Subject: Tracked carrier for row crops

Hello,

We are a growers' machinery ring. We own our machines, run them on our members' farms and pay for every repair. Pickers still carry crates of lettuce and strawberries out of wet fields by hand. We want a remote-controlled, battery-electric tracked carrier that straddles a crop row and has a fixed load deck. We would take 80 a year.

It must carry 300 kg on an open deck of at least 0.9 × 1.35 m, no higher than 950 mm. During loading, all the weight may stand on one half. Plants up to 400 mm wide and 300 mm high pass underneath. They grow on flat ground, between wheelings that are 350 mm wide and 1.0 m apart, centre to centre. The soil is soft, so keep the mean track pressure below 25 kPa laden.

Top speed is 3.6 km/h. Laden, it must climb 15%, stand braked on 25%, and turn on the spot, in the field and on our concrete yards.

Between farms it rides on small trailers with a bed of 2.1 × 1.45 m, which take 500 kg.

Our chargers give 48 V and 15 A. We expect 3 kW of drive power in total, as on our other carriers, and two hours of laden driving per charge. Drives and electrics should be IP55, as they see rain and mud all season. Someone walking on either side must be able to stop the machine at once, and loss of the radio signal must stop it too.

Our fitters have hand tools and a jack. Wear parts should come from ordinary dealers, and two people should change a track or the batteries within half a day. We aim to pay about €7,000 per machine.

Regards,
Fleet manager

# The design

**A tunnel with a machine round it**

The crop fixes the middle of this machine and the wheelings fix its sides. Everything else has to go above the plants or beside them.

I start with weight. My budget is 375 kg empty, but the pieces add up to about 412 kg, so I size with that: 712 kg laden, or 7.0 kN. Two tracks 180 mm wide with 915 mm on the ground give 0.33 m², so the mean pressure is 21 kPa. Four bottom rollers a side, 305 mm apart, make up that length. The tracks stand 1,002 mm apart.

The frame is two portals, one behind the other, joined by the battery rails and the track frames. I could make each portal from mitred square tube, but then the weld sits at the inside corner, where the legs try to spread. I prefer two 5 mm plates of S355, laser-cut in one piece with their corner gussets and joined by strips. At 80 machines a year this needs no tooling. With the load on one half, a post brings down 1.5 kN; I take 1.75 kN. The track lies 156 mm outboard of the post, so the beam sees 273 N m. Its two plates, 100 mm deep with 42 mm slots, have a section modulus of 15.4 cm³: 18 MPa, or 23 MPa at the 10 mm cable hole near the lower edge, before the batteries' smaller share. That leaves room for one corner that hangs over a rut.

Four posts of 100 × 100 × 3 tube fit between the portal plates, overlap them by 153 mm and carry the deck. The deck is 1,000 × 1,500 mm, of 40 × 40 × 2 tube. With the load on one half, nearly all of it rests on one cross bar between posts 690 mm apart. Taken as 3,000 N at mid-span, that is 518 N m and 149 MPa. A 30 mm tube with the same wall would reach 285 MPa, too close to yield for crates that are dropped.

**Getting the torque past the plants**

At 3.6 km/h the track runs 1 m/s. A ten-tooth sprocket on an 80 mm pitch moves it 0.8 m a turn, so it needs 75 rpm: a 3,000 rpm motor and 40:1.

An in-line gearmotor on the sprocket's axis is more efficient. But the motor alone is 218 mm long, and from the inner side plate at 423 mm it would reach in to 205 mm from the centre line before it has any gears. The plants need 200. So I use a worm reducer, with the motor lying lengthwise above its output. The innermost point is then the shaft's end screw, 236 mm from the centre line. The price is about 30% of the power.

Each 1.5 kW motor gives 4.7 N m, so 4.7 × 40 × 0.7 = 132 N m at the sprocket, and about 260 N m at peak. At a pitch radius of 127 mm both tracks pull 2.07 kN rated. A 15% slope takes 1.04 kN, and soil drag at a tenth of the weight 0.69 kN: 1.73 kN together.

A worm with 70% efficiency can be driven backwards, so it won't hold a slope by itself. Each motor therefore has a spring-applied brake of 3.2 N m. Two of them hold 2 × 3.2 × 40 / 0.127 = 2.0 kN, and a 25% slope pulls with 1.7 kN.

The sprocket could hang on the reducer's shaft. With 2 kN of track pretension and 2.04 kN of peak pull, its two runs draw with 6 kN. At 130 mm from the reducer's face that would bend the 28 mm shaft with 364 MPa, about the yield of C45. So a 35 mm shaft runs in two catalogue flange bearings, one on each side plate, and the reducer only turns it. The reducer is hung on the shaft first. Then each foot gets a shim that fills its gap, and the 13 mm shelf holes give the M10 bolts play, so that bolting down doesn't bend the shaft.

**Keeping the track tight and the mud out**

The idler slides in slots, pushed by an M20 screw through a bulkhead. It goes back 40 mm to fit the track and on 30 mm to take up stretch. In the direction that puts the pull round the idler, it sees 2 × 4.04 = 8.1 kN. A recoil spring would spare the parts when a stone gets in. At walking pace and this price I leave it out and make the bulkhead 15 mm thick: about 130 MPa at its hole, with yield near 22 kN. The idler's two bearings would dent first, at a static 7.8 kN each. So the pull that a stone causes has to be measured before release, and if it passes 15.6 kN, a spring must go in. Once the track is tight, the idler's axle is clamped to both side plates.

Rollers and idlers run on sealed 6204 and 6205 bearings. Each has a second seal outside it, whose lips run on a stainless sleeve. If the load stands on one side and a single roller takes that whole side, 4.2 kN, its 20 mm axle sees about 120 MPa, so the axles are 42CrMo4. They sit in open slots, so a fitter changes a roller without opening the frame.

**Power, cables and stopping**

Lithium would save weight, but the trailer limit leaves room for 100 kg of lead-acid and the price doesn't leave room for lithium. Four 12 V, 85 Ah blocks stand crosswise between the portals, 698 mm in a gap of 710, under one strap. They hold 4.1 kWh. On the level I need 0.7 kW at the tracks and about 1.2 kW from the batteries, so 80% of the charge lasts 2.7 hours before losses at high current.

The control box, folded from 1.5 mm sheet, sits ahead of the front portal. Its drive controller loses up to 110 W through the floor into a finned heat sink. One wrapped loom runs from the box's rear, into the front beam and out below it, to each motor. No cable crosses a moving joint.

A latching stop button sits on the front left post and another on the rear right. They are in series with the contactor's coil: either one cuts the motors and sets the brakes. When the radio is lost, the control board stops travel. That alone would hang on its firmware, so the receiver has a fail-safe relay of its own, in series with the buttons: it drops out with the signal and opens the same circuit.

**Putting it together**

The portals and track frames are welded, joined and coated. Then come rollers, idlers, drive shafts, reducers with their shims, motors, and the tracks, levered over the slackened idlers. The box is fitted out on the bench. Batteries go in from above, and the deck closes them in with four M8 screws. A battery change therefore starts with lifting off a 25 kg deck.

**What the brief gets**

- Payload, 300 kg on either half: met by the sums above.
- Deck: met, 1,000 × 1,500 mm at 862 mm.
- Plants 400 × 300 mm: met, with 36 mm a side. Overhead the left motor loom is lowest, at about 340 mm. The portals clear 495 mm, but taller crops would need that loom moved, and the antenna hangs to 472 mm.
- Wheelings: met. The outermost shaft ends stand 647 mm from the centre line, and the wheeling ends at 675.
- Track pressure: met, 21 kPa.
- Speed: met, 3.6 km/h at 75 rpm.
- 15% climb and 25% hold: met by calculation.
- Turning on the spot: to be tested, and for short spells only. Laden on concrete I estimate 160 to 190 N m a track, over the rated torque and under the peak; how long the motors and their controller can give that must still be worked out.
- Trailer: met, about 1,840 × 1,294 mm (1,870 mm long with the idlers fully out) and 412 kg, though that is 37 kg over my own budget.
- 48 V, 15 A charging and 3 kW: met, with a 15 A socket, a 30 A diode and a 20 A fuse, and two motors of 1.5 kW.
- Two hours of driving: to be tested.
- IP55: to be tested on box, stop buttons and drives; missed at the batteries, which stand in the open under their cover. Before release their poles and the fuse block need sealed caps, to be tested to IP55; the batteries themselves stay in the open, where their charging gas can blow away. The caps' shape has to be worked out: the foam leaves only 1 to 3 mm above the bolts and the fuse block, and two leads leave the front left pole. The model doesn't have the caps yet.
- Stopping from either side and on radio loss: met in the circuit; how soon the receiver's relay drops out is to be tested. A steady stop with the load on the front half: missed. A hard stop, by button or by radio loss, may then lift the tail a few degrees; to be tested. Before release the stop circuit must first order the controller to slow the tracks, and a delay relay must then cut its power and set the brakes, whether it has obeyed or not; this lengthens the stop, and the delay has to be worked out for a downhill one. The model doesn't have this order and delay relay yet.
- Dealer parts: met for tracks, bearings, seals, reducers and batteries; missed for sprockets, idlers, rollers and seal sleeves, which are made to drawing. Will the ring keep spares of these, or must I rebuild the running gear round dealers' parts? Half a day for a track or battery change, by two people with hand tools and a jack: to be tested.
- €7,000: not costed; parts and labour have yet to be priced. Lead-acid batteries, bought worm drives, the plain tension screw and untooled laser-cut plate serve it.

The reducers' heat also needs a test: each turns up to 450 W into heat at full power.

design.py (build123d, millimetres) builds the pieces and their assembly, and ends with product, the parts list, where each made piece names the folder of its shop programs. Its other words: bodies: what moves as one, the first standing still; joins: how the copies of a body hold; joints: a tree, each at 0 in the pose drawn; couples: gears, screws, belts and cables; rolls: how it runs on the floor; cables: drawn only; order: each copy with the way it comes from, and how far; show: about six seconds of the product at work; along: threaded on before the wire is fixed; carries: the load of its use; yearly: how many are made in a year; spec: the ratings, loads, sizes and flows of such a product; drives: what moves each axis; tools: tool points with their payload. Part 1 of 3:

FILE: design.py
"""Electric tracked gantry chassis. X runs across, Y from the drive end to the idlers, Z up."""
import math

from build123d import *


SIDES = (-1, 1)  # left, right; also drive end, idler end
CORNERS = [(a, b) for a in SIDES for b in SIDES]
SHEET, WEB, PLATE = 1.5, 3, 5
LUG_PLATE, WHEEL_PLATE = 8, 20
PRESS, SLIP, DRILL_PLAY, LEAD_IN, SLOT_PLAY, VENT = 0.01, 0.1, 0.25, 1, 0.5, 5
CLEAR = {3: 3.4, 4: 4.5, 6: 6.6, 8: 9, 10: 11, 12: 13.5, 20: 22}  # ISO 273 medium
PITCH = {3: 0.5, 4: 0.7, 6: 1, 8: 1.25, 10: 1.5, 12: 1.75, 16: 2, 20: 2.5}
HEX = {4: (7, 2.8, 3.2), 6: (10, 4, 5.2), 8: (13, 5.3, 6.8), 10: (16, 6.4, 8.4), 12: (18, 7.5, 10.8), 16: (24, 10, 14.8), 20: (30, 12.5, 18)}  # flats, head, nut
CAP_HEAD = {6: (10, 5), 8: (13, 6), 10: (16, 8)}  # head, key
PAN_HEAD = {3: (5.6, 2.4), 4: (8, 3.1)}
NYLOC_H = {4: 5, 6: 7, 8: 9.2, 10: 11.4, 12: 14.4, 16: 19.6}
SUNK_HEAD = {10: (22.4, 6)}  # head, key
WASHER = {4: (4.3, 9, 0.8), 8: (8.4, 16, 1.6), 10: (10.5, 20, 2), 16: (17, 30, 3)}
CLINCH = {4: (5.4, 7.9, 2), 6: (8.7, 11, 4)}  # hole, body, height
THIN_NUT = {16: 8, 20: 10}

# Portals and posts
PORTAL_Y, PORTAL_W, PORTAL_Z, BEAM_H = 410, 800, 595, 100
LEG_W, LEG_Z, GUSSET, GUSSET_R = 100, 175, 50, 20
LEG_X = PORTAL_W / 2 - LEG_W
SLOT_W, SLOT_Z = 42, PORTAL_Z - BEAM_H / 2
BEAM_SLOT_X, BEAM_SLOT_L, LEG_SLOT_Z, LEG_SLOT_L = 245, 120, 363, 136
CABLE_SLOT_L = 230
STOP_CABLE_X, STOP_CABLE_Z, CABLE_HOLE = 140, 505, 10
TOP_HOLE_X, TOP_SLOT_L = 177, 160
WEB_SLOT_Z, WEB_SLOT_L = 300, 130
WEB_CABLE_Z = 408
POST, POST_WALL, POST_X, POST_TOP = 100, 3, 345, 802
POST_Z = 442
POST_L = POST_TOP - POST_Z
ANGLE, ANGLE_WALL, ANGLE_ROOT = 40, 4, 6  # EN 10056

# Emergency stops, on the outer faces of the front left and rear right posts
STOP_Z, STOP_CUT, STOP_TRAVEL, STOP_HEAD, STOP_DEPTH = 750, 22.5, 4, 40, 40
STOP_PLATE, STOP_SCREWS, STOP_HOLE = 70, (52, 52), 36

# Deck
DECK_W, DECK_L, DECK_Y, DECK_Z = 1000, 1500, 8, 822
TUBE, TUBE_WALL, RIB_X = 40, 2, 208
DECK_VENT_Z = 70
END_BAR_Y = (DECK_L - TUBE) / 2
CROSS_L, SIDE_L = DECK_W - 2 * TUBE, DECK_L - 2 * SHEET
MID_RIB_L, END_RIB_L = PORTAL_Y - TUBE, END_BAR_Y - PORTAL_Y - TUBE
BLOCK_W, BLOCK_H, BLOCK_NOSE, BLOCK_BORE, BLOCK_BORE_DEPTH = 60, 16, 20, 16, 9
BLOCK_TAIL = 44
DECK_SCREW_Y = -21
CAP_TOP = POST_TOP + LUG_PLATE

# Rubber track 180 x 80 x 44
TRACK_X, TRACK_W, LINKS, LINK_PITCH, FIRST_LINK = 501, 180, 44, 80, 7
CARCASS, EDGE_TAPER, LUG_H, LUG_SLOPE = 22, 10, 18, 6
LUG = [(-20, -20), (-20, 18), (-37, 18), (-42, 12), (-85, 29), (-85, 7), (-44, -9), (-38, -20)]
HORN_X, HORN_W, HORN_H = 21.5, 17, 20
POCKET_W, POCKET_L, OPENING_L = 24, 54, 32
SKIN, SLIT_L, SLIT_W = 2, 26, 2
TEETH, WHEEL_R, AXLE_Z, DRIVE_Y, IDLER_Y = 10, 108, 200, -630, 724
CORD = TEETH * LINK_PITCH / (2 * math.pi) - WHEEL_R
TOOTH_TIP_R, TOOTH_ROOT_W, TOOTH_TIP_W = 128, 42, 18
TOOTH_ANGLE = (1.5 * LINK_PITCH - FIRST_LINK) / LINK_PITCH * 360 / TEETH

# Track frames
INNER_X, OUTER_X = 423, 595  # inboard faces of the side plates
SIDE_TOP, SIDE_BOTTOM, SIDE_END, SIDE_END_H = 236, 68, IDLER_Y + 48, 60
TAIL_TOP, SPANNER_W, SPANNER_ZS = 262, 25, (120, 225)
WINDOW_Z, WINDOW_L, WINDOW_H = 126, 220, 64
WEB_NOSE, SPROCKET_SLOT, WEB_TAIL_X = DRIVE_Y + 65, (32, 70), TRACK_X - 41
TREAD_SLOT, TREAD_SLOT_X = (36, 92), 47
OUTRIGGER_H, OUTRIGGER_WALL = 50, 3
OUTRIGGER_X = LEG_X + PLATE
OUTRIGGER_L = OUTER_X - OUTRIGGER_X
SHELF_X, SHELF_FRONT, SHELF_REAR, SHELF_STEP = 242, -738, -495, -545
SHELF_T, SHELF_GAP = 10, 15  # the gap is to the track's edge
SHELF_TONGUE_Y, SHELF_TONGUE_X = -595, 436  # behind the sprocket's wrap, 22 clear of the track
SHIM, FOOT_PLAY = (22, 32, 2), 1.5

# Rollers, on 6204-2RS bearings behind dirt seals
ROLLER_D, ROLLER_W, TREAD_W, WAIST_D, ROLLER_BORE = 100, 110, 22, 50, 40
ROLLER_PITCH, CARRIER_Y = 305, 255
ROLLER_YS = [(k - 1.5) * ROLLER_PITCH for k in range(4)]
ROLLER_Z, CARRIER_Z = LUG_H + CARCASS + ROLLER_D / 2, AXLE_Z + WHEEL_R - ROLLER_D / 2
ROLLER_BEARING, ROLLER_SEAT, COLLAR_D = (20, 47, 14), 39, 25
ROLLER_SEAL, SEAL_GAP, ROLLER_BOSS_D, ROLLER_BOSS_H = (28, 47, 7), 1, 60, 7
SLEEVE_D, SHANK_D = ROLLER_SEAL[0], ROLLER_BEARING[0] - 2 * SLIP
STUD_D, STUD_L, SHORT_STUD_L, RUN_OUT = 16, 27, 15, 4
AXLE_IN, AXLE_OUT = INNER_X + 1 - TRACK_X, OUTER_X + PLATE - 1 - TRACK_X
INNER_SLEEVE_L = TRACK_X - INNER_X - PLATE - ROLLER_SEAT - ROLLER_BEARING[2]
OUTER_SLEEVE_L = OUTER_X - TRACK_X - ROLLER_SEAT - ROLLER_BEARING[2]

# Idlers, on 6205-2RS bearings behind dirt seals, and their tensioners
IDLER_BEARING, IDLER_SEAL, IDLER_SEAT, IDLER_COLLAR_D = (25, 52, 15), (32, 52, 7), 13, 30
IDLER_HUB_W, IDLER_HUB_D, IDLER_BORE = 74, 66, 44
IDLER_CAP_D, IDLER_CAP_T = 40, 8
FORK_H, FORK_REACH, FORK_TAIL = 46, 126, 24
FORK_W = 2 * (ROLLER_SEAT + ROLLER_BEARING[2] - LUG_PLATE)  # the rollers' sleeves fit between fork and side plates
IDLER_SLEEVE_L = FORK_W / 2 - IDLER_SEAT - IDLER_BEARING[2]
BRIDGE_W, BRIDGE_H, BRIDGE_T = 120, 64, 15
BRIDGE_Y = IDLER_Y - FORK_REACH - BRIDGE_T
BULKHEAD_Y, BULKHEAD_T, BULKHEAD_H = 500, 15, 90
SLACKEN, TENSION_L, TENSION_HOLE = 40, 150, 24  # 40 back to fit the track, 30 on to take it up

# Sprocket hubs and drive shafts
HUB_FLANGE_D, HUB_FLANGE_T, HUB_D, HUB_END, WHEEL_BOLT_R, WHEEL_BOLTS = 110, 12, 60, 36, 44, 5
HUB_START, HUB_SCREW_Z = -WHEEL_PLATE / 2 - HUB_FLANGE_T, 24
DIMPLE_D, DIMPLE_DEPTH, DIMPLE_SCREW_L = 8.5, 3.5, 16
DIMPLE_POINT = DIMPLE_D / 2 / math.tan(math.radians(59))
WHEEL_HOLE_R, WHEEL_HOLE_D, WHEEL_BOLT_ANGLE = 74, 30, 180 / WHEEL_BOLTS
SHAFT_D, SHAFT_OUT, SHAFT_SLOT = 35, 146, 38
HUB_KEY, HUB_KEY_DEPTH, HUB_KEYWAY = (10, 8, 56), 5, (-109, 37)  # DIN 6885 A
HUB_KEYWAY_TOP = SHAFT_D / 2 + HUB_KEY[1] - HUB_KEY_DEPTH + 0.3
GEAR_KEY, GEAR_KEY_DEPTH = (8, 7, 80), 4  # DIN 6885 A
END_WASHER_D, END_TAP = 44, 24
UCF, UCF_BOLTS, UCF_FLANGE, UCF_BOSS_D, UCF_BOSS_H = 117, 92, 15, 88, 33  # UCF207
UCF_RING_D, UCF_H, UCF_SCREW_Z = 47, 44.4, 38.5

# Worm reducer, size 075
GEAR_X, GEAR_W, GEAR_L, GEAR_FOOT, GEAR_TOP, GEAR_CORE_W = 311, 112, 172, 86, 119, 88
GEAR_FEET, CENTRES, RATIO, GEAR_FACE, GEAR_BORE, QUILL_D, QUILL_L = (90, 120), 75, 40, 115, 28, 50, 120
FOOT_T, FOOT_HOLE = 10, 11.5
SIDE_COVER_D, COVER_NOTCH_D, COVER_NOTCH_DEPTH, COVER_NOTCHES = 140, 13, 7, 8
WORM_D, WORM_WHEEL_W, WHEEL_HUB_D = 30, 28, 84
OUTPUT_BEARING, OUTPUT_SEAL, INPUT_BEARING, INPUT_SEAL, TAIL_BEARING = (50, 80, 20), (50, 72, 8), (35, 62, 14), (35, 52, 8), (25, 52, 15)
OUTPUT_BEARING_X, OUTPUT_SEAL_X, INPUT_BEARING_Y, INPUT_SEAL_Y, TAIL_BEARING_Y = 24, 49, -84, -94, 56
SHELF_Z = AXLE_Z - GEAR_FOOT - SHIM[2]
SHAFT_STEP = GEAR_X + QUILL_L / 2 - TRACK_X
SHAFT_IN = SHAFT_STEP - QUILL_L + 2

# Motor, 110 frame
MOTOR, MOTOR_FLANGE, MOTOR_L, MOTOR_SHIELD, MOTOR_BOLTS, MOTOR_SPIGOT = 110, 12, 192, 14, 92, 95
MOTOR_COVER, MOTOR_COVER_L, MOTOR_SHAFT_D, MOTOR_SHAFT_L = 78, 26, 19, 40
STATOR_D, STATOR_BORE, STATOR_Z, STATOR_L = 98, 56, -130, 90
BRAKE_Z, MOTOR_TAIL_BEARING = -178, (17, 40, 12)
LEAD_Z, LEAD_PITCH, LEAD_D = -172, 18, 6
SHIELD_SCREWS = [(29, 50), (-50, 29), (-29, -50), (50, -29)]
COVER_SCREWS = 62
MOTOR_Y, MOTOR_Z = DRIVE_Y - GEAR_FACE, AXLE_Z + CENTRES

# Batteries and their clamp
BATTERY_L, BATTERY_W, BATTERY_CASE_H, BATTERY_RIM_H, BATTERY_H = 330, 173, 244, 13, 273
BATTERY_PITCH, BATTERY_Z, TERMINAL_X = 175, 517, 138
TERMINAL_D, TERMINAL_H, TERMINAL_TAP = 22, 3, 14  # M8 insert
MAIN_LUG, CHARGE_LUG, CHARGE_LUG_ANGLE = (2.5, 9, 30), (1.5, 7, 25), 55  # palm, barrel, length
HANDLE_X, HANDLE_W, HANDLE_DROP, ROPE_D = 168.5, 80, 75, 6
CABLE_TIE = (3.6, 1)  # width, thickness
BATTERY_YS = [(k - 1.5) * BATTERY_PITCH for k in range(4)]
RAIL_X, RAIL_L = BATTERY_L / 2 + ANGLE_WALL + ANGLE_ROOT, 2 * (PORTAL_Y - POST / 2 - PLATE)
PAD, PAD_SQUEEZED, POST_FUSE, POST_FUSE_AT = 4, 3, (46, 76, 14), (7, -24)
COVER_W, COVER_L, COVER_Z = 350, 706, BATTERY_Z + BATTERY_H + PAD_SQUEEZED
STRAP_W, STRAP_L, TIE_Y, TIE_L = 40, 780, 372, 250
STRAP_CAMBER = 15  # between the tie rods, before they are tightened
STRAP_TOP = COVER_Z + SHEET + LUG_PLATE

# Control box; its fittings are placed from the middle of its underside
BOX_W, BOX_L, BOX_H, BOX_Y, BOX_Z = 326, 264, 103, -623, 521
BEND_R, BOX_LIP, CORNER_GAP = 1.5, 22, 0.2
LID_SCREWS = (304, 242)
GASKET, GASKET_SQUEEZED, GASKET_W, LID_SPACER_D = 3, 2, 10, 8
LID_RIBS, LID_RIB_H = (274, 212), 18
LID_Z = BOX_H + GASKET_SQUEEZED
BOX_PLAY = 5  # each side, between box and rail
BOX_RAIL_X, BOX_RAIL_L = BOX_W / 2 + BOX_PLAY + ANGLE_WALL, 290
BOX_RAIL_Y = -(PORTAL_Y + POST / 2 + PLATE) - BOX_RAIL_L / 2
BOX_BOLTS, BOX_BOLT_Y = (296, 180), BOX_RAIL_Y - BOX_Y
PANEL_Z = 52
INLET_X, INLET_CUT, INLET_SCREWS = -100, (42, 22), 56
METER_X, METER_CUT, METER_FACE = -13, (54, 29), (58, 33)
SWITCH_X, SWITCH_CUT, SWITCH_SCREWS, KEY_ANGLE = 100, 24, 38, 27
INLET_FLANGE, SWITCH_FLANGE, FLANGE_BOSS_D = (74, 36), (56, 38), 8
PANEL_GASKET, PANEL_GAP = 1.5, 1  # foam, free and fitted
ENTRY_Z, ENTRY_CUT, ENTRY_SCREWS = SLOT_Z - BOX_Z, (180, 24), 196
LOOM_D, POWER_D, WIRE_D = 14, 8, 6
WRAP_PITCH, WRAP_W, WRAP_T = 15, 11, 1.5
ENTRY_T, ENTRY_COLLAR, UNIT_FLANGE = 8, 14, 4
ENTRY_LOOM_X, ENTRY_POWER_X, ENTRY_CHARGE_X, ENTRY_STOP_X = 76, 10, 24, 38
DRIVER_AT, DRIVER, DRIVER_SCREWS = (0, 20), (176, 84, 40), (164, 48)
SINK_L, SINK_BASE, FINS, FIN, FIN_H, FIN_PITCH = 200, 5, 24, 2, 21, 8
CONVERTER_AT, CONVERTER, CONVERTER_SCREWS = (-121, 16), (60, 90, 30), (0, 78)
CONTACTOR_AT, CONTACTOR, CONTACTOR_SCREWS = (122, -15), (44, 72, 56), (0, 60)
FUSE_AT, FUSE, FUSE_SCREWS = (112, 62), (26, 72, 24), (0, 60)
DIODE_AT, DIODE, DIODE_SCREWS = (-102, -68), (30, 72, 22), (0, 60)
RECEIVER_AT, RECEIVER, RECEIVER_SCREWS, ANTENNA_HOLE = (-108, 92), (28, 58, 16), (0, 46), 11
ANTENNA_L = 50  # 2.4 GHz stub
O_RING, O_RING_GROOVE = (14, 1.5), (2.1, 1.15)
DRAIN_AT, DRAIN_HOLE = (110, -105), 8
BOARD_AT, BOARD, BOARD_R, BOARD_SCREWS, BOARD_HOLE = (-8, -72), (130, 70, 1.6), 3, (120, 60), 3.2
STANDOFF_H, STANDOFF_D = 8, 4.2
BOARD_PLUGS = {"supply": (-57, 12), "receiver": (-57, -12), "charger": (-42, -28), "controller": (-18, -28),
               "left stop": (-30, 27), "right stop": (46, 27), "contactor": (57, 12), "precharge": (57, -12)}
FLOOR_UNITS = [(CONVERTER_AT, CONVERTER_SCREWS), (CONTACTOR_AT, CONTACTOR_SCREWS), (FUSE_AT, FUSE_SCREWS), (DIODE_AT, DIODE_SCREWS), (RECEIVER_AT, RECEIVER_SCREWS)]

UP = (Align.CENTER, Align.CENTER, Align.MIN)
CUT = Mode.SUBTRACT


def place(x, y, z, z_dir=(0, 0, 1), x_dir=None):
    """Where a piece stands, and the way that its own Z and X point."""
    return Plane((x, y, z), x_dir or ((0, 1, 0) if z_dir[0] else (1, 0, 0)), z_dir).location


def grid(spacing, at=(0, 0)):
    """The corners of a hole pattern; two holes where one spacing is zero."""
    return sorted({(at[0] + a * spacing[0] / 2, at[1] + b * spacing[1] / 2) for a, b in CORNERS})


def around(radius, count, start=0):
    return [(radius * math.cos(t), radius * math.sin(t)) for t in (math.radians(start + 360 * k / count) for k in range(count))]


BOARD_HOLES = grid(BOARD_SCREWS) + grid((0, BOARD_SCREWS[1]))
STANDOFFS = [(BOARD_AT[0] + x, BOARD_AT[1] + y) for x, y in BOARD_HOLES]
WHEEL_BOLT_HOLES = around(WHEEL_BOLT_R, WHEEL_BOLTS, WHEEL_BOLT_ANGLE)
BOX_HOLES = grid(BOX_BOLTS, (0, BOX_BOLT_Y))
BOX_RAIL_HOLES = grid((0, BOX_BOLTS[1]), (BOX_RAIL_X - BOX_BOLTS[0] / 2, 0))


def turned(*section):
    """A round body about Z from its half section, corner by corner as (radius, z)."""
    with BuildPart() as part:
        with BuildSketch(Plane.XZ):
            Polygon(*section, align=None)
        revolve(axis=Axis.Z)
    return part.part


def ring(bore, outside, width, z=0):
    return turned((bore / 2, z), (outside / 2, z), (outside / 2, z + width), (bore / 2, z + width))


def rod(d, z0, z1):
    return ring(0, d, z1 - z0, z0)


def tube(w, h, wall, length, holes=()):
    """Hollow section along Z. holes: (diameter, z, faces), each face an angle about Z, 0 for +X."""
    with BuildPart() as part:
        with BuildSketch():
            RectangleRounded(w, h, 2 * wall)
            RectangleRounded(w - 2 * wall, h - 2 * wall, wall, mode=CUT)
        extrude(amount=length)
        for d, z, faces in holes:
            with Locations(*[Rot(0, 0, face) * Pos(0, 0, z) * Rot(0, 90, 0) for face in faces]):
                Cylinder(d / 2, max(w, h), align=UP, mode=CUT)
    return part.part


def flat(w, h, thickness, corner, holes=()):
    """A rectangular plate. holes: (diameter, places)."""
    with BuildPart() as part:
        with BuildSketch():
            RectangleRounded(w, h, corner) if corner else Rectangle(w, h)
            for d, places in holes:
                with Locations(*places):
                    Circle(d / 2, mode=CUT)
        extrude(amount=thickness)
    return part.part


# ---------------------------------------------------------------- welded frame


def make_portal_plate():
    half = [(PORTAL_W / 2, PORTAL_Z), (PORTAL_W / 2, LEG_Z), (LEG_X, LEG_Z), (LEG_X, PORTAL_Z - BEAM_H - GUSSET), (LEG_X - GUSSET, PORTAL_Z - BEAM_H)]
    with BuildPart() as part:
        with BuildSketch() as outline:
            Polygon(*[(-x, z) for x, z in half], *half[::-1], align=None)
            fillet(outline.vertices().filter_by_position(Axis.Y, LEG_Z + 1, PORTAL_Z - 1), GUSSET_R)
            levels = outline.vertices().group_by(Axis.Y)
            fillet([*levels[0], *levels[-1]], 3)
            with Locations(*grid((2 * BEAM_SLOT_X, 0), (0, SLOT_Z))):
                SlotOverall(BEAM_SLOT_L, SLOT_W, mode=CUT)
            with Locations(*grid((PORTAL_W - LEG_W, 0), (0, LEG_SLOT_Z))):
                SlotOverall(LEG_SLOT_L, SLOT_W, rotation=90, mode=CUT)
            with Locations((0, SLOT_Z)):
                SlotOverall(CABLE_SLOT_L, SLOT_W, mode=CUT)
            with Locations((STOP_CABLE_X, STOP_CABLE_Z)):
                Circle(CABLE_HOLE / 2, mode=CUT)
        extrude(amount=PLATE)
    return part.part


def make_portal_top():
    with BuildPart() as part:
        with BuildSketch():
            Rectangle(2 * POST_X - POST, POST)
            SlotOverall(TOP_SLOT_L, SLOT_W, mode=CUT)
            with Locations(*grid((2 * TOP_HOLE_X, 0))):
                Circle(SLOT_W / 2, mode=CUT)
            with Locations((0, PORTAL_Y - TIE_Y)):
                Circle(CLEAR[8] / 2, mode=CUT)
        extrude(amount=PLATE)
    return part.part


def make_leg_web():
    with BuildPart() as part:
        with BuildSketch():
            with Locations((0, LEG_Z)):
                Rectangle(POST, POST_Z - LEG_Z, align=(Align.CENTER, Align.MIN))
            with Locations((0, WEB_SLOT_Z)):
                SlotOverall(WEB_SLOT_L, SLOT_W, rotation=90, mode=CUT)
            with Locations((0, WEB_CABLE_Z)):
                Circle(CABLE_HOLE / 2, mode=CUT)
        extrude(amount=PLATE)
    return part.part


def make_post():
    return tube(POST, POST, POST_WALL, POST_L)


STOP_FACE = place(POST / 2, 0, STOP_Z - POST_Z, (1, 0, 0))


def make_stop_post():
    with BuildPart() as part:
        add(make_post())
        with Locations(STOP_FACE):
            add(rod(STOP_HOLE, -POST_WALL, 0), mode=CUT)
            with Locations(*grid(STOP_SCREWS)):
                add(rod(4, -POST_WALL, 0), mode=CUT)
    return part.part


def make_post_cap():
    """Welded all round to its post, and tapped for the deck's screw."""
    return flat(POST, POST, LUG_PLATE, 2 * POST_WALL, [(8, [(0, DECK_SCREW_Y)])])


def make_outrigger():
    return tube(POST, OUTRIGGER_H, OUTRIGGER_WALL, OUTRIGGER_L, [(TENSION_HOLE, TRACK_X - OUTRIGGER_X, (0, 180))])


def make_track_web():
    """One above and one below the outriggers close the track frame to a box. Its nose braces the sprocket, its tail the idler."""
    inner, nose_gap, lap = INNER_X + PLATE, SPROCKET_SLOT[0] / 2, PORTAL_Y - 10
    root, tail = WEB_NOSE + SPROCKET_SLOT[1], SIDE_END - 8
    with BuildPart() as part:
        with BuildSketch() as outline:
            Polygon((inner, WEB_NOSE), (TRACK_X - nose_gap, WEB_NOSE), (TRACK_X - nose_gap, root), (TRACK_X + nose_gap, root), (TRACK_X + nose_gap, WEB_NOSE), (OUTER_X, WEB_NOSE),
                    (OUTER_X, lap), (WEB_TAIL_X + 50, lap), (WEB_TAIL_X, lap + 50), (WEB_TAIL_X, tail), (inner, tail), align=None)
            fillet(outline.vertices().filter_by_position(Axis.X, inner + 1, OUTER_X - 1), 8)
            with Locations(*grid((2 * TREAD_SLOT_X, 0), (TRACK_X, CARRIER_Y))):
                RectangleRounded(*TREAD_SLOT, 8, mode=CUT)
        extrude(amount=WEB)
    return part.part


def side_plate(inner):
    """Drawn in the product's Y and Z. Every axle goes in by an open slot."""
    axle_slot = ROLLER_BEARING[0] + SLOT_PLAY
    nose = (DRIVE_Y + GEAR_FOOT * math.sin(math.radians(15)), AXLE_Z + GEAR_FOOT * math.cos(math.radians(15)))
    with BuildPart() as part:
        with BuildSketch():
            with Locations((DRIVE_Y, AXLE_Z)):
                Circle(GEAR_FOOT)
            Polygon((DRIVE_Y, AXLE_Z - GEAR_FOOT), (SHELF_TONGUE_Y - 5, SHELF_Z), (SHELF_STEP, SHELF_Z), (SHELF_STEP, SHELF_Z - 20), (ROLLER_YS[0] - 40, SIDE_BOTTOM), (ROLLER_YS[-1] + 60, SIDE_BOTTOM),
                    (SIDE_END, AXLE_Z - SIDE_END_H / 2), (SIDE_END, AXLE_Z + SIDE_END_H / 2), (SIDE_END - 32, TAIL_TOP), (IDLER_Y - 124, TAIL_TOP), (PORTAL_Y - POST / 2, SIDE_TOP),
                    (CARRIER_Y + 60, SIDE_TOP), (CARRIER_Y + 30, CARRIER_Z + 20), (CARRIER_Y - 30, CARRIER_Z + 20), (CARRIER_Y - 60, SIDE_TOP),
                    (nose[0] + (nose[1] - SIDE_TOP) / math.tan(math.radians(15)), SIDE_TOP), nose, align=None)
            with Locations((DRIVE_Y - GEAR_FOOT, AXLE_Z)):
                SlotCenterToCenter(2 * GEAR_FOOT, SHAFT_SLOT, mode=CUT)
            with Locations(*grid((UCF_BOLTS, UCF_BOLTS), (DRIVE_Y, AXLE_Z))):
                Circle(CLEAR[12] / 2, mode=CUT)
            with Locations(*[(y, ROLLER_Z - 30 - SLOT_PLAY / 2) for y in ROLLER_YS], (CARRIER_Y, CARRIER_Z + 30 + SLOT_PLAY / 2)):
                SlotCenterToCenter(60, axle_slot, rotation=90, mode=CUT)
            with Locations((SIDE_END, AXLE_Z)):
                SlotCenterToCenter(2 * (SIDE_END - IDLER_Y + SLACKEN), axle_slot, mode=CUT)
            with Locations(*[((a + b) / 2, WINDOW_Z) for a, b in zip(ROLLER_YS, ROLLER_YS[1:])]):
                SlotOverall(WINDOW_L, WINDOW_H, mode=CUT)
            if inner:
                with Locations(*grid((2 * PORTAL_Y, 0), (0, AXLE_Z + SLOT_PLAY / 2))):
                    RectangleRounded(POST + SLOT_PLAY, OUTRIGGER_H + SLOT_PLAY, 2 * OUTRIGGER_WALL, mode=CUT)
            else:  # a spanner reaches each tension nut
                with Locations(*grid((BULKHEAD_T + 2 * PLATE + SPANNER_W, 0), (BULKHEAD_Y + BULKHEAD_T / 2, sum(SPANNER_ZS) / 2))):
                    RectangleRounded(SPANNER_W, SPANNER_ZS[1] - SPANNER_ZS[0], 8, mode=CUT)
        extrude(amount=PLATE)
    return part.part


def make_inner_side_plate():
    return side_plate(inner=True)


def make_outer_side_plate():
    return side_plate(inner=False)


def make_bulkhead():
    """Takes the tension screw, whose axis is the origin. Its inboard end lies between the track webs."""
    neck = WEB_TAIL_X + 2 - TRACK_X
    half = [(INNER_X + PLATE - TRACK_X, OUTRIGGER_H / 2), (neck, OUTRIGGER_H / 2), (neck + (BULKHEAD_H - OUTRIGGER_H) / 2, BULKHEAD_H / 2), (OUTER_X - TRACK_X, BULKHEAD_H / 2)]
    with BuildPart() as part:
        with BuildSketch():
            Polygon(*[(x, -y) for x, y in half], *half[::-1], align=None)
            Circle(CLEAR[20] / 2, mode=CUT)
        extrude(amount=BULKHEAD_T)
    return part.part


def make_shelf():
    """Drawn in the product's X and Y for the right side; turned over for the left."""
    track_edge = TRACK_X - TRACK_W / 2 - SHELF_GAP
    with BuildPart() as part:
        with BuildSketch() as outline:
            Polygon((SHELF_X, SHELF_FRONT), (track_edge - 20, SHELF_FRONT), (track_edge, SHELF_FRONT + 55), (track_edge, SHELF_TONGUE_Y), (SHELF_TONGUE_X, SHELF_TONGUE_Y),
                    (SHELF_TONGUE_X, SHELF_STEP), (INNER_X, SHELF_STEP), (INNER_X, SHELF_REAR), (LEG_X, SHELF_REAR + 30), (SHELF_X, SHELF_REAR), align=None)
            fillet(outline.vertices().filter_by_position(Axis.X, 0, track_edge), 5)
            with Locations(*grid(GEAR_FEET, (GEAR_X, DRIVE_Y))):
                Circle(10 / 2 + FOOT_PLAY, mode=CUT)
        extrude(amount=SHELF_T)
    return part.part


def make_foot_shim():
    """The reducer is hung on its shaft first; each foot then gets the shim that fills its gap, 0.5 to 4 thick, so that its bolt doesn't bend the shaft."""
    return flat(*SHIM, 3, [(FOOT_HOLE, [(0, 0)])])


def angle_bar(length, holes=()):
    """40 x 40 x 4 angle along Z, its heel on the axis. holes: (x, z) of holes for M6 in the leg along X."""
    # Batteries and box stand clear of its root radius, which isn't drawn
    with BuildPart() as part:
        with BuildSketch():
            Polygon((0, 0), (ANGLE, 0), (ANGLE, ANGLE_WALL), (ANGLE_WALL, ANGLE_WALL), (ANGLE_WALL, ANGLE), (0, ANGLE), align=None)
        extrude(amount=length / 2, both=True)
        for x, z in holes:
            with Locations(place(x, 0, z, (0, 1, 0))):
                Cylinder(CLEAR[6] / 2, ANGLE_WALL, align=UP, mode=CUT)
    return part.part


def make_battery_rail():
    return angle_bar(RAIL_L)


def make_box_rail():
    return angle_bar(BOX_RAIL_L, BOX_RAIL_HOLES)


# ---------------------------------------------------------------- deck


def deck_tube(length):
    return tube(TUBE, TUBE, TUBE_WALL, length, [(VENT, DECK_VENT_Z, (270,))])  # vent in the underside


def make_deck_side():
    return deck_tube(SIDE_L)


def make_deck_cross_bar():
    return deck_tube(CROSS_L)


def make_deck_middle_rib():
    return deck_tube(MID_RIB_L)


def make_deck_end_rib():
    return deck_tube(END_RIB_L)


def make_deck_end_cap():
    return flat(TUBE, TUBE, SHEET, 2 * TUBE_WALL)


BLOCK_STEP_Y, BLOCK_STEP_Z = DECK_Y - TUBE / 2 - DECK_SCREW_Y, DECK_Z - CAP_TOP


def make_deck_block():
    """The screw in its nose goes into a post's cap. Its tail lies under a cross bar, and is tacked to it there."""
    with BuildPart() as part:
        with BuildSketch(Plane.YZ):
            Polygon((-BLOCK_NOSE, 0), (BLOCK_TAIL, 0), (BLOCK_TAIL, BLOCK_STEP_Z), (BLOCK_STEP_Y, BLOCK_STEP_Z), (BLOCK_STEP_Y, BLOCK_H), (-BLOCK_NOSE, BLOCK_H), align=None)
        extrude(amount=BLOCK_W / 2, both=True)
        with Locations((0, 0, BLOCK_H)):
            CounterBoreHole(CLEAR[8] / 2, BLOCK_BORE / 2, BLOCK_BORE_DEPTH)
    return part.part


# ---------------------------------------------------------------- running gear


def track_path(offset):
    """Straights and arcs (Y, Z) round the wheels at this distance outside the track's inner face, rearward from the sprocket's top."""
    wheels = [(DRIVE_Y, AXLE_Z, WHEEL_R), (IDLER_Y, AXLE_Z, WHEEL_R), (ROLLER_YS[-1], ROLLER_Z, ROLLER_D / 2), (ROLLER_YS[0], ROLLER_Z, ROLLER_D / 2)]
    pairs = list(zip(wheels, wheels[1:] + wheels[:1]))
    normals = [math.atan2(b[1] - a[1], b[0] - a[0]) + math.acos((a[2] - b[2]) / math.dist(a[:2], b[:2])) for a, b in pairs]
    on = lambda wheel, t: (wheel[0] + (wheel[2] + offset) * math.cos(t), wheel[1] + (wheel[2] + offset) * math.sin(t))
    edges = []
    for (a, b), t0, t1 in zip(pairs, normals, normals[1:] + normals[:1]):
        edges += [Edge.make_line(on(a, t0), on(b, t0)), Edge.make_three_point_arc(on(b, t0), on(b, t0 - (t0 - t1) % math.tau / 2), on(b, t1))]
    return edges


def track_station(distance):
    """The frame on the track's inner face at this distance along its cords: X across, Z outward."""
    cords = track_path(CORD)
    distance *= sum(edge.length for edge in cords) / (LINKS * LINK_PITCH)
    for edge in cords:
        if distance <= edge.length:
            break
        distance -= edge.length
    point, along = edge.position_at(distance / edge.length), edge.tangent_at(distance / edge.length)
    return place(0, point.X, point.Y, (0, -along.Y, along.X)) * Pos(0, 0, -CORD)


def track_band():
    with BuildPart() as part:
        with BuildSketch(Plane.YZ):
            add(Face(Wire(track_path(CARCASS)), [Wire(track_path(0))]))
        extrude(amount=TRACK_W / 2, both=True)
        chamfer([edge for face in part.faces().filter_by(Plane.YZ) for edge in face.inner_wires()[0].edges()], EDGE_TAPER)
    return part.part


def make_track():
    foot = [(x + a * LUG_SLOPE, y + b * (LUG_SLOPE + 3)) for (x, y), (a, b) in zip(LUG, [(0.8, -1), (0.8, 1), (-0.3, 1), (0, 1.1), (-0.9, 1), (-0.9, -1), (-0.6, -1), (-0.5, -1)])]
    with BuildPart() as lug:
        for z, corners in ((CARCASS - 8, foot), (CARCASS + LUG_H, LUG)):
            with BuildSketch(Plane.XY.offset(z)):
                Polygon(*corners, align=None)
        loft(ruled=True)
    with BuildPart() as horn:
        with BuildSketch(Plane.YZ):
            Polygon((-15, 4), (-5, -HORN_H), (5, -HORN_H), (15, 4), align=None)
        extrude(amount=HORN_W / 2, both=True)
    with BuildPart() as core:  # where a steel link shows between two openings
        with Locations((0, 0, CARCASS)):
            Box(POCKET_W + 2, 26, 6)
    with BuildPart() as pocket:
        with BuildSketch(Plane.YZ):
            Polygon((-POCKET_L / 2, -8), (POCKET_L / 2, -8), (POCKET_L / 2, -2), (OPENING_L / 2, CARCASS + 1), (-OPENING_L / 2, CARCASS + 1), (-POCKET_L / 2, -2), align=None)
        extrude(amount=POCKET_W / 2, both=True)
    with BuildPart() as skin:  # a slit skin closes each opening, and parts for the sprocket's teeth
        with BuildSketch(Plane.XY.offset(CARCASS - SKIN - 1)):
            Rectangle(POCKET_W + 2, OPENING_L + 6)
            for turn in (55, -55):
                Rectangle(SLIT_L, SLIT_W, rotation=turn, mode=CUT)
        extrude(amount=SKIN)
    links = [track_station(FIRST_LINK + k * LINK_PITCH) for k in range(LINKS)]
    gaps = [track_station(FIRST_LINK + (k + 0.5) * LINK_PITCH) for k in range(LINKS)]
    with BuildPart() as part:
        add(track_band())
        add([gap * pocket.part for gap in gaps], mode=CUT)
        add([link * Rot(0, 0, turn) * lug.part for link in links for turn in (0, 180)])
        add([link * Pos(side * HORN_X, 0, 0) * horn.part for link in links for side in SIDES])
        add([link * core.part for link in links])
        add([gap * skin.part for gap in gaps if math.dist((gap.position.Y, gap.position.Z), (DRIVE_Y, AXLE_Z)) > TOOTH_TIP_R])
        split(bisect_by=Plane.XY)  # the lugs flatten on the ground
    return part.part


def wheel_holes(bore):
    with BuildSketch() as holes:
        Circle(bore / 2 + SLIP)
        with PolarLocations(WHEEL_BOLT_R, WHEEL_BOLTS, WHEEL_BOLT_ANGLE):
            Circle(CLEAR[10] / 2)
        with PolarLocations(WHEEL_HOLE_R, WHEEL_BOLTS):
            Circle(WHEEL_HOLE_D / 2)
    return holes.sketch


def make_sprocket():
    root = math.sqrt(WHEEL_R**2 - TOOTH_ROOT_W**2 / 4) - 1
    with BuildPart() as part:
        with BuildSketch() as outline:
            Circle(WHEEL_R)
            with PolarLocations(0, TEETH):
                Polygon((root, -TOOTH_ROOT_W / 2), (TOOTH_TIP_R, -TOOTH_TIP_W / 2), (TOOTH_TIP_R, TOOTH_TIP_W / 2), (root, TOOTH_ROOT_W / 2), align=None)
            fillet(outline.vertices(), 5)
            add(wheel_holes(HUB_D), mode=CUT)
        extrude(amount=WHEEL_PLATE)
    return part.part


def make_idler_disc():
    with BuildPart() as part:
        with BuildSketch():
            Circle(WHEEL_R)
            add(wheel_holes(IDLER_HUB_D), mode=CUT)
        extrude(amount=WHEEL_PLATE)
    return part.part


def hub_flange(boss):
    """Half section of the flange that a wheel disc is bolted to."""
    r, face = HUB_FLANGE_D / 2, -WHEEL_PLATE / 2
    return [(r - LEAD_IN, HUB_START), (r, HUB_START + LEAD_IN), (r, face - LEAD_IN), (r - LEAD_IN, face), (boss / 2, face)]


def make_sprocket_hub():
    r, bore = HUB_D / 2, SHAFT_D / 2 + 2 * PRESS
    with BuildPart() as part:
        add(turned((bore, HUB_START + LEAD_IN), (bore + LEAD_IN, HUB_START), *hub_flange(HUB_D), (r, HUB_END - LEAD_IN), (r - LEAD_IN, HUB_END), (bore + LEAD_IN, HUB_END), (bore, HUB_END - LEAD_IN)))
        with BuildSketch(Plane.XY.offset(HUB_START)):
            Rectangle(HUB_KEYWAY_TOP, HUB_KEY[0] + 2 * PRESS, align=(Align.MIN, Align.CENTER))
        extrude(amount=HUB_END - HUB_START, mode=CUT)
        with Locations(*WHEEL_BOLT_HOLES):
            add(rod(10, HUB_START, 0), mode=CUT)
        with Locations(place(0, 0, HUB_SCREW_Z, (1, 0, 0)), place(0, 0, HUB_SCREW_Z, (0, 1, 0))):
            Cylinder(8 / 2, HUB_D, align=UP, mode=CUT)
    return part.part


def seats(bearing, seat, bore, half_width):
    """Half section of a bore with a seat for a bearing and its seal at each end, from +Z to -Z."""
    r = bearing[1] / 2 - PRESS / 2
    end = [(r + LEAD_IN, half_width), (r, half_width - LEAD_IN), (r, seat), (bore / 2, seat)]
    return end + [(x, -z) for x, z in end[::-1]]


def make_idler_hub():
    r, end = IDLER_HUB_D / 2, IDLER_HUB_W / 2
    with BuildPart() as part:
        add(turned((r - LEAD_IN, -end), (r, LEAD_IN - end), (r, HUB_START), *hub_flange(IDLER_HUB_D), (r, end - LEAD_IN), (r - LEAD_IN, end), *seats(IDLER_BEARING, IDLER_SEAT, IDLER_BORE, end)))
        with Locations(*WHEEL_BOLT_HOLES):
            add(rod(10, HUB_START, 0), mode=CUT)
    return part.part


def make_roller():
    r, end, boss, boss_end = ROLLER_D / 2, ROLLER_W / 2, ROLLER_BOSS_D / 2, ROLLER_W / 2 + ROLLER_BOSS_H
    tread = [(WAIST_D / 2, end - TREAD_W), (r, end - TREAD_W), (r, end - 2), (r - 2, end), (boss, end), (boss, boss_end - LEAD_IN), (boss - LEAD_IN, boss_end)]
    return turned(*[(x, -z) for x, z in tread[::-1]], *tread, *seats(ROLLER_BEARING, ROLLER_SEAT, ROLLER_BORE, boss_end))


def make_dirt_seal(size):
    """DIN 3760 AS, packed with grease, with its dust lip outward at the far end; both lips are drawn as they are before the sleeve spreads them."""
    r, outside, width = size[0] / 2, size[1] / 2, size[2]
    return turned((r + 0.6, 1), (r + 2.4, 1), (r + 2.4, width - 2), (outside - 2, width - 2), (outside - 2, 0), (outside, 0), (outside, width),
                  (r - 0.2, width), (r + 0.8, width - 1.5), (r + 0.6, 4.5), (r - 0.5, 3), (r - 0.5, 2))


def bearing_seat(collar, seat, bearing):
    """Half section from an axle's collar outward: the bearing's seat, and its lead-in from the shank."""
    r, end = (bearing[0] + PRESS) / 2, seat + bearing[2]
    return [(collar / 2, seat), (r, seat), (r, end - 0.5 - (bearing[0] - ROLLER_BEARING[0]) / 2), (SHANK_D / 2, end)]


def shank_end(shoulder):
    return [(SHANK_D / 2, shoulder - 0.5), (SHANK_D / 2 - 0.5, shoulder)]


def stud_end(shoulder, length=STUD_L):
    r, depth = STUD_D / 2, 0.8 * PITCH[STUD_D]
    return shank_end(shoulder) + [(r, shoulder), (r, shoulder + length - depth), (r - depth, shoulder + length), (0, shoulder + length)]


def axle(seat, outboard):
    """Inboard, every axle has a stud."""
    return turned(*[(r, -z) for r, z in (seat + stud_end(-AXLE_IN))[::-1]], *seat, *outboard)


def make_roller_axle():
    return axle(bearing_seat(COLLAR_D, ROLLER_SEAT, ROLLER_BEARING), stud_end(AXLE_OUT))


def make_carrier_axle():
    """Its outer end is short, for a thin nut."""
    return axle(bearing_seat(COLLAR_D, ROLLER_SEAT, ROLLER_BEARING), stud_end(AXLE_OUT, SHORT_STUD_L))


def make_idler_axle():
    """Once the track is tight, a nut inboard and a cap outboard clamp it to both side plates, and so tie their tails together."""
    floor = AXLE_OUT - END_TAP
    hole = [(5, AXLE_OUT), (5, floor), (4.25, floor), (4.25, floor - 6.5), (0, floor - 9)]
    return axle(bearing_seat(IDLER_COLLAR_D, IDLER_SEAT, IDLER_BEARING), shank_end(AXLE_OUT) + hole)


def make_idler_cap():
    r, bore, head = IDLER_CAP_D / 2, CLEAR[10] / 2, SUNK_HEAD[10][0] / 2
    return turned((bore, 0), (r - 0.5, 0), (r, 0.5), (r, IDLER_CAP_T - 3), (r - 3, IDLER_CAP_T), (head, IDLER_CAP_T), (bore, IDLER_CAP_T - head + bore))


SLEEVE_BORE = ROLLER_BEARING[0] + DRILL_PLAY


def sleeve(outside, length):
    """A spacer between bearing and plate; stainless, as a seal's lips run on it."""
    bore, r = SLEEVE_BORE / 2, outside / 2
    return turned((bore, 0), (r - 0.5, 0), (r, 0.5), (r, length - 0.5), (r - 0.5, length), (bore, length))


def make_inner_sleeve():
    return sleeve(SLEEVE_D, INNER_SLEEVE_L)


def make_outer_sleeve():
    return sleeve(SLEEVE_D, OUTER_SLEEVE_L)


def make_idler_sleeve():
    return sleeve(IDLER_SEAL[0], IDLER_SLEEVE_L)


def make_fork_arm():
    with BuildPart() as part:
        with BuildSketch() as outline:
            Polygon((-FORK_REACH, -FORK_H / 2), (FORK_TAIL, -FORK_H / 2), (FORK_TAIL, FORK_H / 2), (-FORK_REACH, FORK_H / 2), align=None)
            fillet(outline.vertices().group_by(Axis.X)[-1], 5)
            with Locations((FORK_TAIL + (SLEEVE_BORE - SHANK_D) / 2, 0)):
                SlotCenterToCenter(2 * FORK_TAIL, SLEEVE_BORE, mode=CUT)
        extrude(amount=LUG_PLATE)
    return part.part


def make_fork_bridge():
    """Deepest round the tension screw; its inboard end passes between the track webs."""
    neck = TRACK_X - WEB_TAIL_X - 4
    quarter = [(BRIDGE_W / 2, FORK_H / 2), (neck, FORK_H / 2), (neck - (BRIDGE_H - FORK_H), BRIDGE_H / 2)]
    half = quarter + [(-x, y) for x, y in quarter[::-1]]
    with BuildPart() as part:
        with BuildSketch() as outline:
            Polygon(*half, *[(-x, -y) for x, y in half], align=None)
            fillet(outline.vertices(), 3)
            Circle(CLEAR[20] / 2, mode=CUT)
        extrude(amount=BRIDGE_T)
    return part.part


def make_drive_shaft():
    r, small = SHAFT_D / 2, GEAR_BORE / 2 - PRESS
    with BuildPart() as part:
        add(turned((0, SHAFT_IN + END_TAP + 9), (4.25, SHAFT_IN + END_TAP + 6.5), (4.25, SHAFT_IN + END_TAP), (5, SHAFT_IN + END_TAP), (5, SHAFT_IN), (small - LEAD_IN, SHAFT_IN), (small, SHAFT_IN + LEAD_IN), (small, SHAFT_STEP), (r - LEAD_IN, SHAFT_STEP),
                   (r, SHAFT_STEP + LEAD_IN), (r, SHAFT_OUT - LEAD_IN), (r - LEAD_IN, SHAFT_OUT), (0, SHAFT_OUT)))
        with BuildSketch(Plane.YZ.offset(r - HUB_KEY_DEPTH)):
            with Locations((0, sum(HUB_KEYWAY) / 2)):
                SlotOverall(HUB_KEYWAY[1] - HUB_KEYWAY[0], HUB_KEY[0], rotation=90)
        extrude(amount=HUB_KEY_DEPTH, mode=CUT)
        with BuildSketch(Plane.YZ.offset(GEAR_BORE / 2 - GEAR_KEY_DEPTH)):
            with Locations((0, GEAR_X - TRACK_X)):
                SlotOverall(GEAR_KEY[2], GEAR_KEY[0], rotation=90)
        extrude(amount=GEAR_KEY_DEPTH, mode=CUT)
        with Locations(place(0, r, HUB_SCREW_Z, (0, -1, 0))):  # a set screw stands in this dimple, and keeps the sprocket in line
            add(turned((0, 0), (DIMPLE_D / 2, 0), (DIMPLE_D / 2, DIMPLE_DEPTH), (0, DIMPLE_DEPTH + DIMPLE_POINT)), mode=CUT)
    return part.part


def make_end_washer():
    return ring(CLEAR[10], END_WASHER_D, PLATE)


def make_key(size):
    with BuildPart() as part:
        with BuildSketch(Plane.YZ):
            SlotOverall(size[2], size[0], rotation=90)
        extrude(amount=size[1])
    return part.part


def make_flange_housing():
    with BuildPart() as part:
        add(flat(UCF, UCF, UCF_FLANGE, 12, [(14, grid((UCF_BOLTS, UCF_BOLTS)))]))
        add(turned((0, UCF_FLANGE), (UCF_BOSS_D / 2 + 3, UCF_FLANGE), (UCF_BOSS_D / 2, UCF_FLANGE + 3), (UCF_BOSS_D / 2 - 1, UCF_BOSS_H - 2), (UCF_BOSS_D / 2 - 3, UCF_BOSS_H), (0, UCF_BOSS_H)))
        add([rod(UCF_RING_D + SLIP, 0, UCF_BOSS_H), rod(72, 0, 8), rod(72, UCF_BOSS_H - 3, UCF_BOSS_H)], mode=CUT)
        with Locations(place(-UCF_BOSS_D / 2 + 3, 0, 24, (-1, 0, 0))):
            add(turned((0, 0), (4, 0), (4, 7), (2, 9), (3, 12), (2, 14), (0, 14)))  # grease nipple
    return part.part


def make_flange_insert():
    with BuildPart() as part:
        add(ring(SHAFT_D + 2 * PRESS, UCF_RING_D, UCF_H - 1.5, 1.5))
        with Locations(place(0, 0, UCF_SCREW_Z, (1, 0, 0))):
            Cylinder(8 / 2, UCF_RING_D, align=UP, mode=CUT)
    return part.part


# ---------------------------------------------------------------- worm reducer: X along the output, the motor toward -Y

WORM_AXIS = place(0, 0, CENTRES, (0, 1, 0), (-1, 0, 0))
OUTPUT_AXIS = place(0, 0, 0, (1, 0, 0))

def make_reducer_housing():
    height, middle, rim, pad = GEAR_FOOT + GEAR_TOP, (GEAR_TOP - GEAR_FOOT) / 2, 9, 34
    cheek = (GEAR_W - GEAR_CORE_W) / 2
    with BuildPart() as side:
        with BuildSketch(Plane.YZ.offset(GEAR_CORE_W / 2)):
            with Locations((0, middle)):
                RectangleRounded(GEAR_L, height, 5)
        extrude(amount=cheek)
        with BuildSketch(Plane.YZ.offset(GEAR_W / 2)):
            with Locations((0, middle)):
                RectangleRounded(GEAR_L - 2 * rim, height - 2 * rim, 6)
            Circle(SIDE_COVER_D / 2, mode=CUT)
            with Locations((0, 86), (0, 98)):
                Rectangle(GEAR_L - 60, 3, mode=CUT)
        extrude(amount=2 - cheek, mode=CUT)
        with Locations(*[(GEAR_FEET[0] / 2, y, z) for y, z in grid((GEAR_L - pad, height - 10), (0, middle))]):
            Box(GEAR_W - GEAR_FEET[0], pad, 10)
        with Locations(*[(GEAR_FEET[0] / 2, y, z) for y, z in grid((GEAR_L - 10, height - pad), (0, middle))]):
            Box(GEAR_W - GEAR_FEET[0], 10, pad)
        with Locations(*[(GEAR_FEET[0] / 2, y, z) for y, z in grid((GEAR_FEET[1], height - FOOT_T), (0, middle))]):
            Cylinder(10, FOOT_T)
        with Locations(OUTPUT_AXIS):
            add(rod(MOTOR_SPIGOT, GEAR_W / 2, GEAR_W / 2 + 2))
            with Locations(*[(x, y, GEAR_W / 2 - COVER_NOTCH_DEPTH) for x, y in around(SIDE_COVER_D / 2 - CAP_HEAD[6][0] / 2, COVER_NOTCHES)]):
                add(rod(COVER_NOTCH_D, 0, COVER_NOTCH_DEPTH), mode=CUT)
                add(cap_head(6))  # the side covers and their screws are drawn as one with the case
    with BuildPart() as part:
        with BuildSketch(Plane.YZ):
            with Locations((0, middle)):
                RectangleRounded(GEAR_L - 20, height - 18, 16)
        extrude(amount=GEAR_CORE_W / 2, both=True)
        for fin in range(-3, 4):
            with BuildSketch(Plane.YZ.offset(fin * 9)):
                with Locations((0, middle)):
                    RectangleRounded(GEAR_L - 4, height - 4, 14)
            extrude(amount=1.5, both=True)
        add([side.part, mirror(side.part, Plane.YZ, mode=Mode.PRIVATE)])
        with BuildSketch(Plane(WORM_AXIS).offset(-GEAR_FACE)):
            RectangleRounded(MOTOR, MOTOR, 10)
        extrude(amount=20)
        with Locations(WORM_AXIS):
            add([rod(84, 20 - GEAR_FACE, -70), rod(66, 70, GEAR_L / 2 - 1)])
        with BuildSketch(Plane.XY.offset(GEAR_TOP - 10)):
            with Locations((0, -45)):
                RegularPolygon(11, 6)  # filler plug
        extrude(amount=12)
        with Locations(OUTPUT_AXIS):
            add([rod(130, -OUTPUT_BEARING_X + 3, OUTPUT_BEARING_X - 3), rod(OUTPUT_SEAL[1], -QUILL_L, QUILL_L)], mode=CUT)
            add([ring(0, OUTPUT_BEARING[1], OUTPUT_BEARING[2], z) for z in (OUTPUT_BEARING_X, -OUTPUT_BEARING_X - OUTPUT_BEARING[2])], mode=CUT)
        with Locations(WORM_AXIS):
            add([rod(44, -GEAR_FACE, GEAR_L), rod(MOTOR_SPIGOT + SLIP, -GEAR_FACE, 5 - GEAR_FACE), rod(INPUT_SEAL[1], -GEAR_FACE, INPUT_BEARING_Y),
                 ring(0, INPUT_BEARING[1], INPUT_BEARING[2], INPUT_BEARING_Y), rod(TAIL_BEARING[1], TAIL_BEARING_Y, GEAR_L)], mode=CUT)
            with Locations(*grid((MOTOR_BOLTS, MOTOR_BOLTS))):
                add(rod(8, -GEAR_FACE, 20 - GEAR_FACE), mode=CUT)
        with Locations(*grid(GEAR_FEET)):
            add([rod(FOOT_HOLE, -GEAR_FOOT, FOOT_T - GEAR_FOOT), rod(FOOT_HOLE, GEAR_TOP - FOOT_T, GEAR_TOP)], mode=CUT)
        with Locations(*[(x, y, z) for x, y in grid(GEAR_FEET) for z in (FOOT_T + 9 - GEAR_FOOT, GEAR_TOP - FOOT_T - 9)]):
            Box(GEAR_W - GEAR_FEET[0], HEX[10][0] + 0.6, 18, mode=CUT)  # pockets for the nuts
        with Locations(*[place(x, y, z, (0, 1, 0)) for x, z in grid((GEAR_FEET[0], height - 44), (0, middle)) for y in (-GEAR_L / 2, GEAR_L / 2 - 10)]):
            Cylinder(FOOT_HOLE / 2, 10, align=UP, mode=CUT)
        with Locations(*[place(s * GEAR_W / 2, y, z, (s, 0, 0)) for s in SIDES for y, z in around(115 / 2, 8, 22.5)]):
            Cylinder(8 / 2, 24, mode=CUT)
    return part.part


def make_worm():
    # Hollow input and worm, drawn at its pitch diameter without its thread
    neck, tail = INPUT_BEARING[0] / 2 - 2 * PRESS, TAIL_BEARING[0] / 2 - 2 * PRESS
    socket, step = MOTOR_SHAFT_L + 3 - GEAR_FACE, INPUT_BEARING_Y + INPUT_BEARING[2]
    with BuildPart() as part:
        add(turned((0, socket), (MOTOR_SHAFT_D / 2 + PRESS, socket), (MOTOR_SHAFT_D / 2 + PRESS, 7 - GEAR_FACE), (neck, 7 - GEAR_FACE), (neck, step + SLIP), (20, step + SLIP), (20, step + 5),
                   (11, step + 14), (11, -30), (WORM_D / 2, -26), (WORM_D / 2, 26), (11, 30), (11, TAIL_BEARING_Y - 10), (15, TAIL_BEARING_Y - 6), (15, TAIL_BEARING_Y - SLIP),
                   (tail, TAIL_BEARING_Y - SLIP), (tail, TAIL_BEARING_Y + TAIL_BEARING[2]), (0, TAIL_BEARING_Y + TAIL_BEARING[2])))
        with BuildSketch(Plane.XY.offset(socket)):
            Rectangle(MOTOR_SHAFT_D / 2 + 2.8, 6 + 2 * PRESS, align=(Align.MIN, Align.CENTER))
        extrude(amount=-MOTOR_SHAFT_L, mode=CUT)
    return part.part


def make_worm_wheel():
    # Bronze rim, drawn without its 40 teeth
    with BuildPart() as part:
        add(ring(WHEEL_HUB_D, 2 * CENTRES - WORM_D + 6, WORM_WHEEL_W, -WORM_WHEEL_W / 2))
        Torus(CENTRES, WORM_D / 2 + 0.3, mode=CUT)
    return part.part


def make_reducer_quill():
    r, shoulder = QUILL_D / 2 - 2 * PRESS, OUTPUT_BEARING_X - SLIP
    half = [(WHEEL_HUB_D / 2, WORM_WHEEL_W / 2), (30, WORM_WHEEL_W / 2), (30, shoulder), (r, shoulder), (r, QUILL_L / 2), (GEAR_BORE / 2 + LEAD_IN, QUILL_L / 2), (GEAR_BORE / 2, QUILL_L / 2 - LEAD_IN)]
    with BuildPart() as part:
        add(turned(*[(x, -z) for x, z in half[::-1]], *half))
        with BuildSketch():
            Rectangle(GEAR_BORE / 2 + GEAR_KEY[1] - GEAR_KEY_DEPTH + 0.3, GEAR_KEY[0] + 2 * PRESS, align=(Align.MIN, Align.CENTER))
        extrude(amount=QUILL_L / 2, both=True, mode=CUT)
    return part.part


def make_unit_bearing(size):
    """A bearing inside a bought unit, with the groove between its rings."""
    (r, outside), width = (size[0] / 2, size[1] / 2), size[2]
    a, b = r + 0.3 * (outside - r), r + 0.7 * (outside - r)
    return turned((r, 0), (a, 0), (a, 1), (b, 1), (b, 0), (outside, 0), (outside, width), (b, width), (b, width - 1), (a, width - 1), (a, width), (r, width))


def make_lip_seal(size):
    """DIN 3760 A, open toward the oil at Z = 0; its lip is drawn as it is before the shaft spreads it."""
    r, outside, width = size[0] / 2, size[1] / 2, size[2]
    return turned((r + 0.6, 1), (r + 2.4, 1), (r + 2.4, width - 2), (outside - 2, width - 2), (outside - 2, 0), (outside, 0), (outside, width),
                  (r + 0.6, width), (r + 0.6, 4.5), (r - 0.6, 3), (r - 0.6, 2))


def make_reducer_cap():
    return rod(TAIL_BEARING[1], 0, 7)


# ---------------------------------------------------------------- motor: Z along the shaft from the flange face, Y up


def scalloped(size, bolts, radius):
    """A square with a round-bottomed groove at each corner, for its screws."""
    with BuildSketch() as section:
        Rectangle(size, size)
        with Locations(*grid((bolts + 2 * radius, bolts + 2 * radius))):
            RectangleRounded(4 * radius, 4 * radius, radius, mode=CUT)
    return section.sketch


def make_motor_case():
    rear = MOTOR_SHIELD - MOTOR_L
    with BuildPart() as part:
        add(Pos(0, 0, -MOTOR_FLANGE) * flat(MOTOR, MOTOR, MOTOR_FLANGE, 10, [(CLEAR[8], grid((MOTOR_BOLTS, MOTOR_BOLTS)))]))
        add(rod(MOTOR_SPIGOT, 0, 3))
        with BuildSketch(Plane.XY.offset(rear)):
            add(scalloped(MOTOR, MOTOR_BOLTS, 11))
        extrude(amount=-rear - MOTOR_FLANGE)
        add([rod(STATOR_D, rear, -18), rod(ROLLER_BEARING[1], -18, -4), rod(26, -4, 3)], mode=CUT)
        with Locations(*[place(k * LEAD_PITCH, 0, LEAD_Z, (0, 1, 0)) for k in (-1, 0, 1)]):
            Cylinder(LEAD_D / 2 + 0.5, MOTOR, align=UP, mode=CUT)
    return part.part


def make_motor_shield():
    with BuildPart() as part:
        with BuildSketch(Plane.XY.offset(-MOTOR_L)) as section:
            add(scalloped(MOTOR, MOTOR_BOLTS, 11))
        extrude(amount=MOTOR_SHIELD)
        chamfer(part.faces().sort_by(Axis.Z)[-1].edges(), 0.6)
        add([rod(MOTOR_TAIL_BEARING[1], 2 - MOTOR_L, 0), rod(24, -MOTOR_L, 0)], mode=CUT)
    return part.part


def make_motor_cover():
    rear = -MOTOR_L - MOTOR_COVER_L
    with BuildPart() as part:
        with BuildSketch(Plane.XY.offset(rear)) as section:
            Rectangle(MOTOR_COVER, MOTOR_COVER)
            chamfer(section.vertices(), 18)
        extrude(amount=MOTOR_COVER_L)
        fillet(part.faces().sort_by(Axis.Z)[0].edges(), 2)
        with Locations(*grid((COVER_SCREWS, COVER_SCREWS))):
            add(rod(12, rear + 6, -MOTOR_L))
            add(rod(8, rear, rear + 6), mode=CUT)
        with Locations(place(0, MOTOR_COVER / 2, rear + 18, (0, 1, 0))):
            Cone(6, 4, 5, align=UP)
        add(rod(MOTOR_COVER - 8, rear + 3, -MOTOR_L), mode=CUT)
    return part.part


def make_motor_screw():
    return pan_head(3)  # only the head is drawn


def make_motor_stator():
    with BuildPart() as part:
        with BuildSketch(Plane.XY.offset(STATOR_Z)):
            Circle(STATOR_D / 2)
            Circle(STATOR_BORE / 2, mode=CUT)
            add(stator_slots(), mode=CUT)
        extrude(amount=STATOR_L)
    return part.part


def stator_slots():
    with BuildSketch() as slots:
        with PolarLocations(0, 12):
            Polygon((30, -4), (42, -7), (42, 7), (30, 4), align=None)
    return slots.sketch


def make_motor_winding():
    with BuildPart() as part:
        with BuildSketch(Plane.XY.offset(STATOR_Z)):
            add(stator_slots())
        extrude(amount=STATOR_L)
        add([ring(STATOR_BORE + 3, STATOR_D - 10, 14, z) for z in (STATOR_Z - 14, STATOR_Z + STATOR_L)])
    return part.part
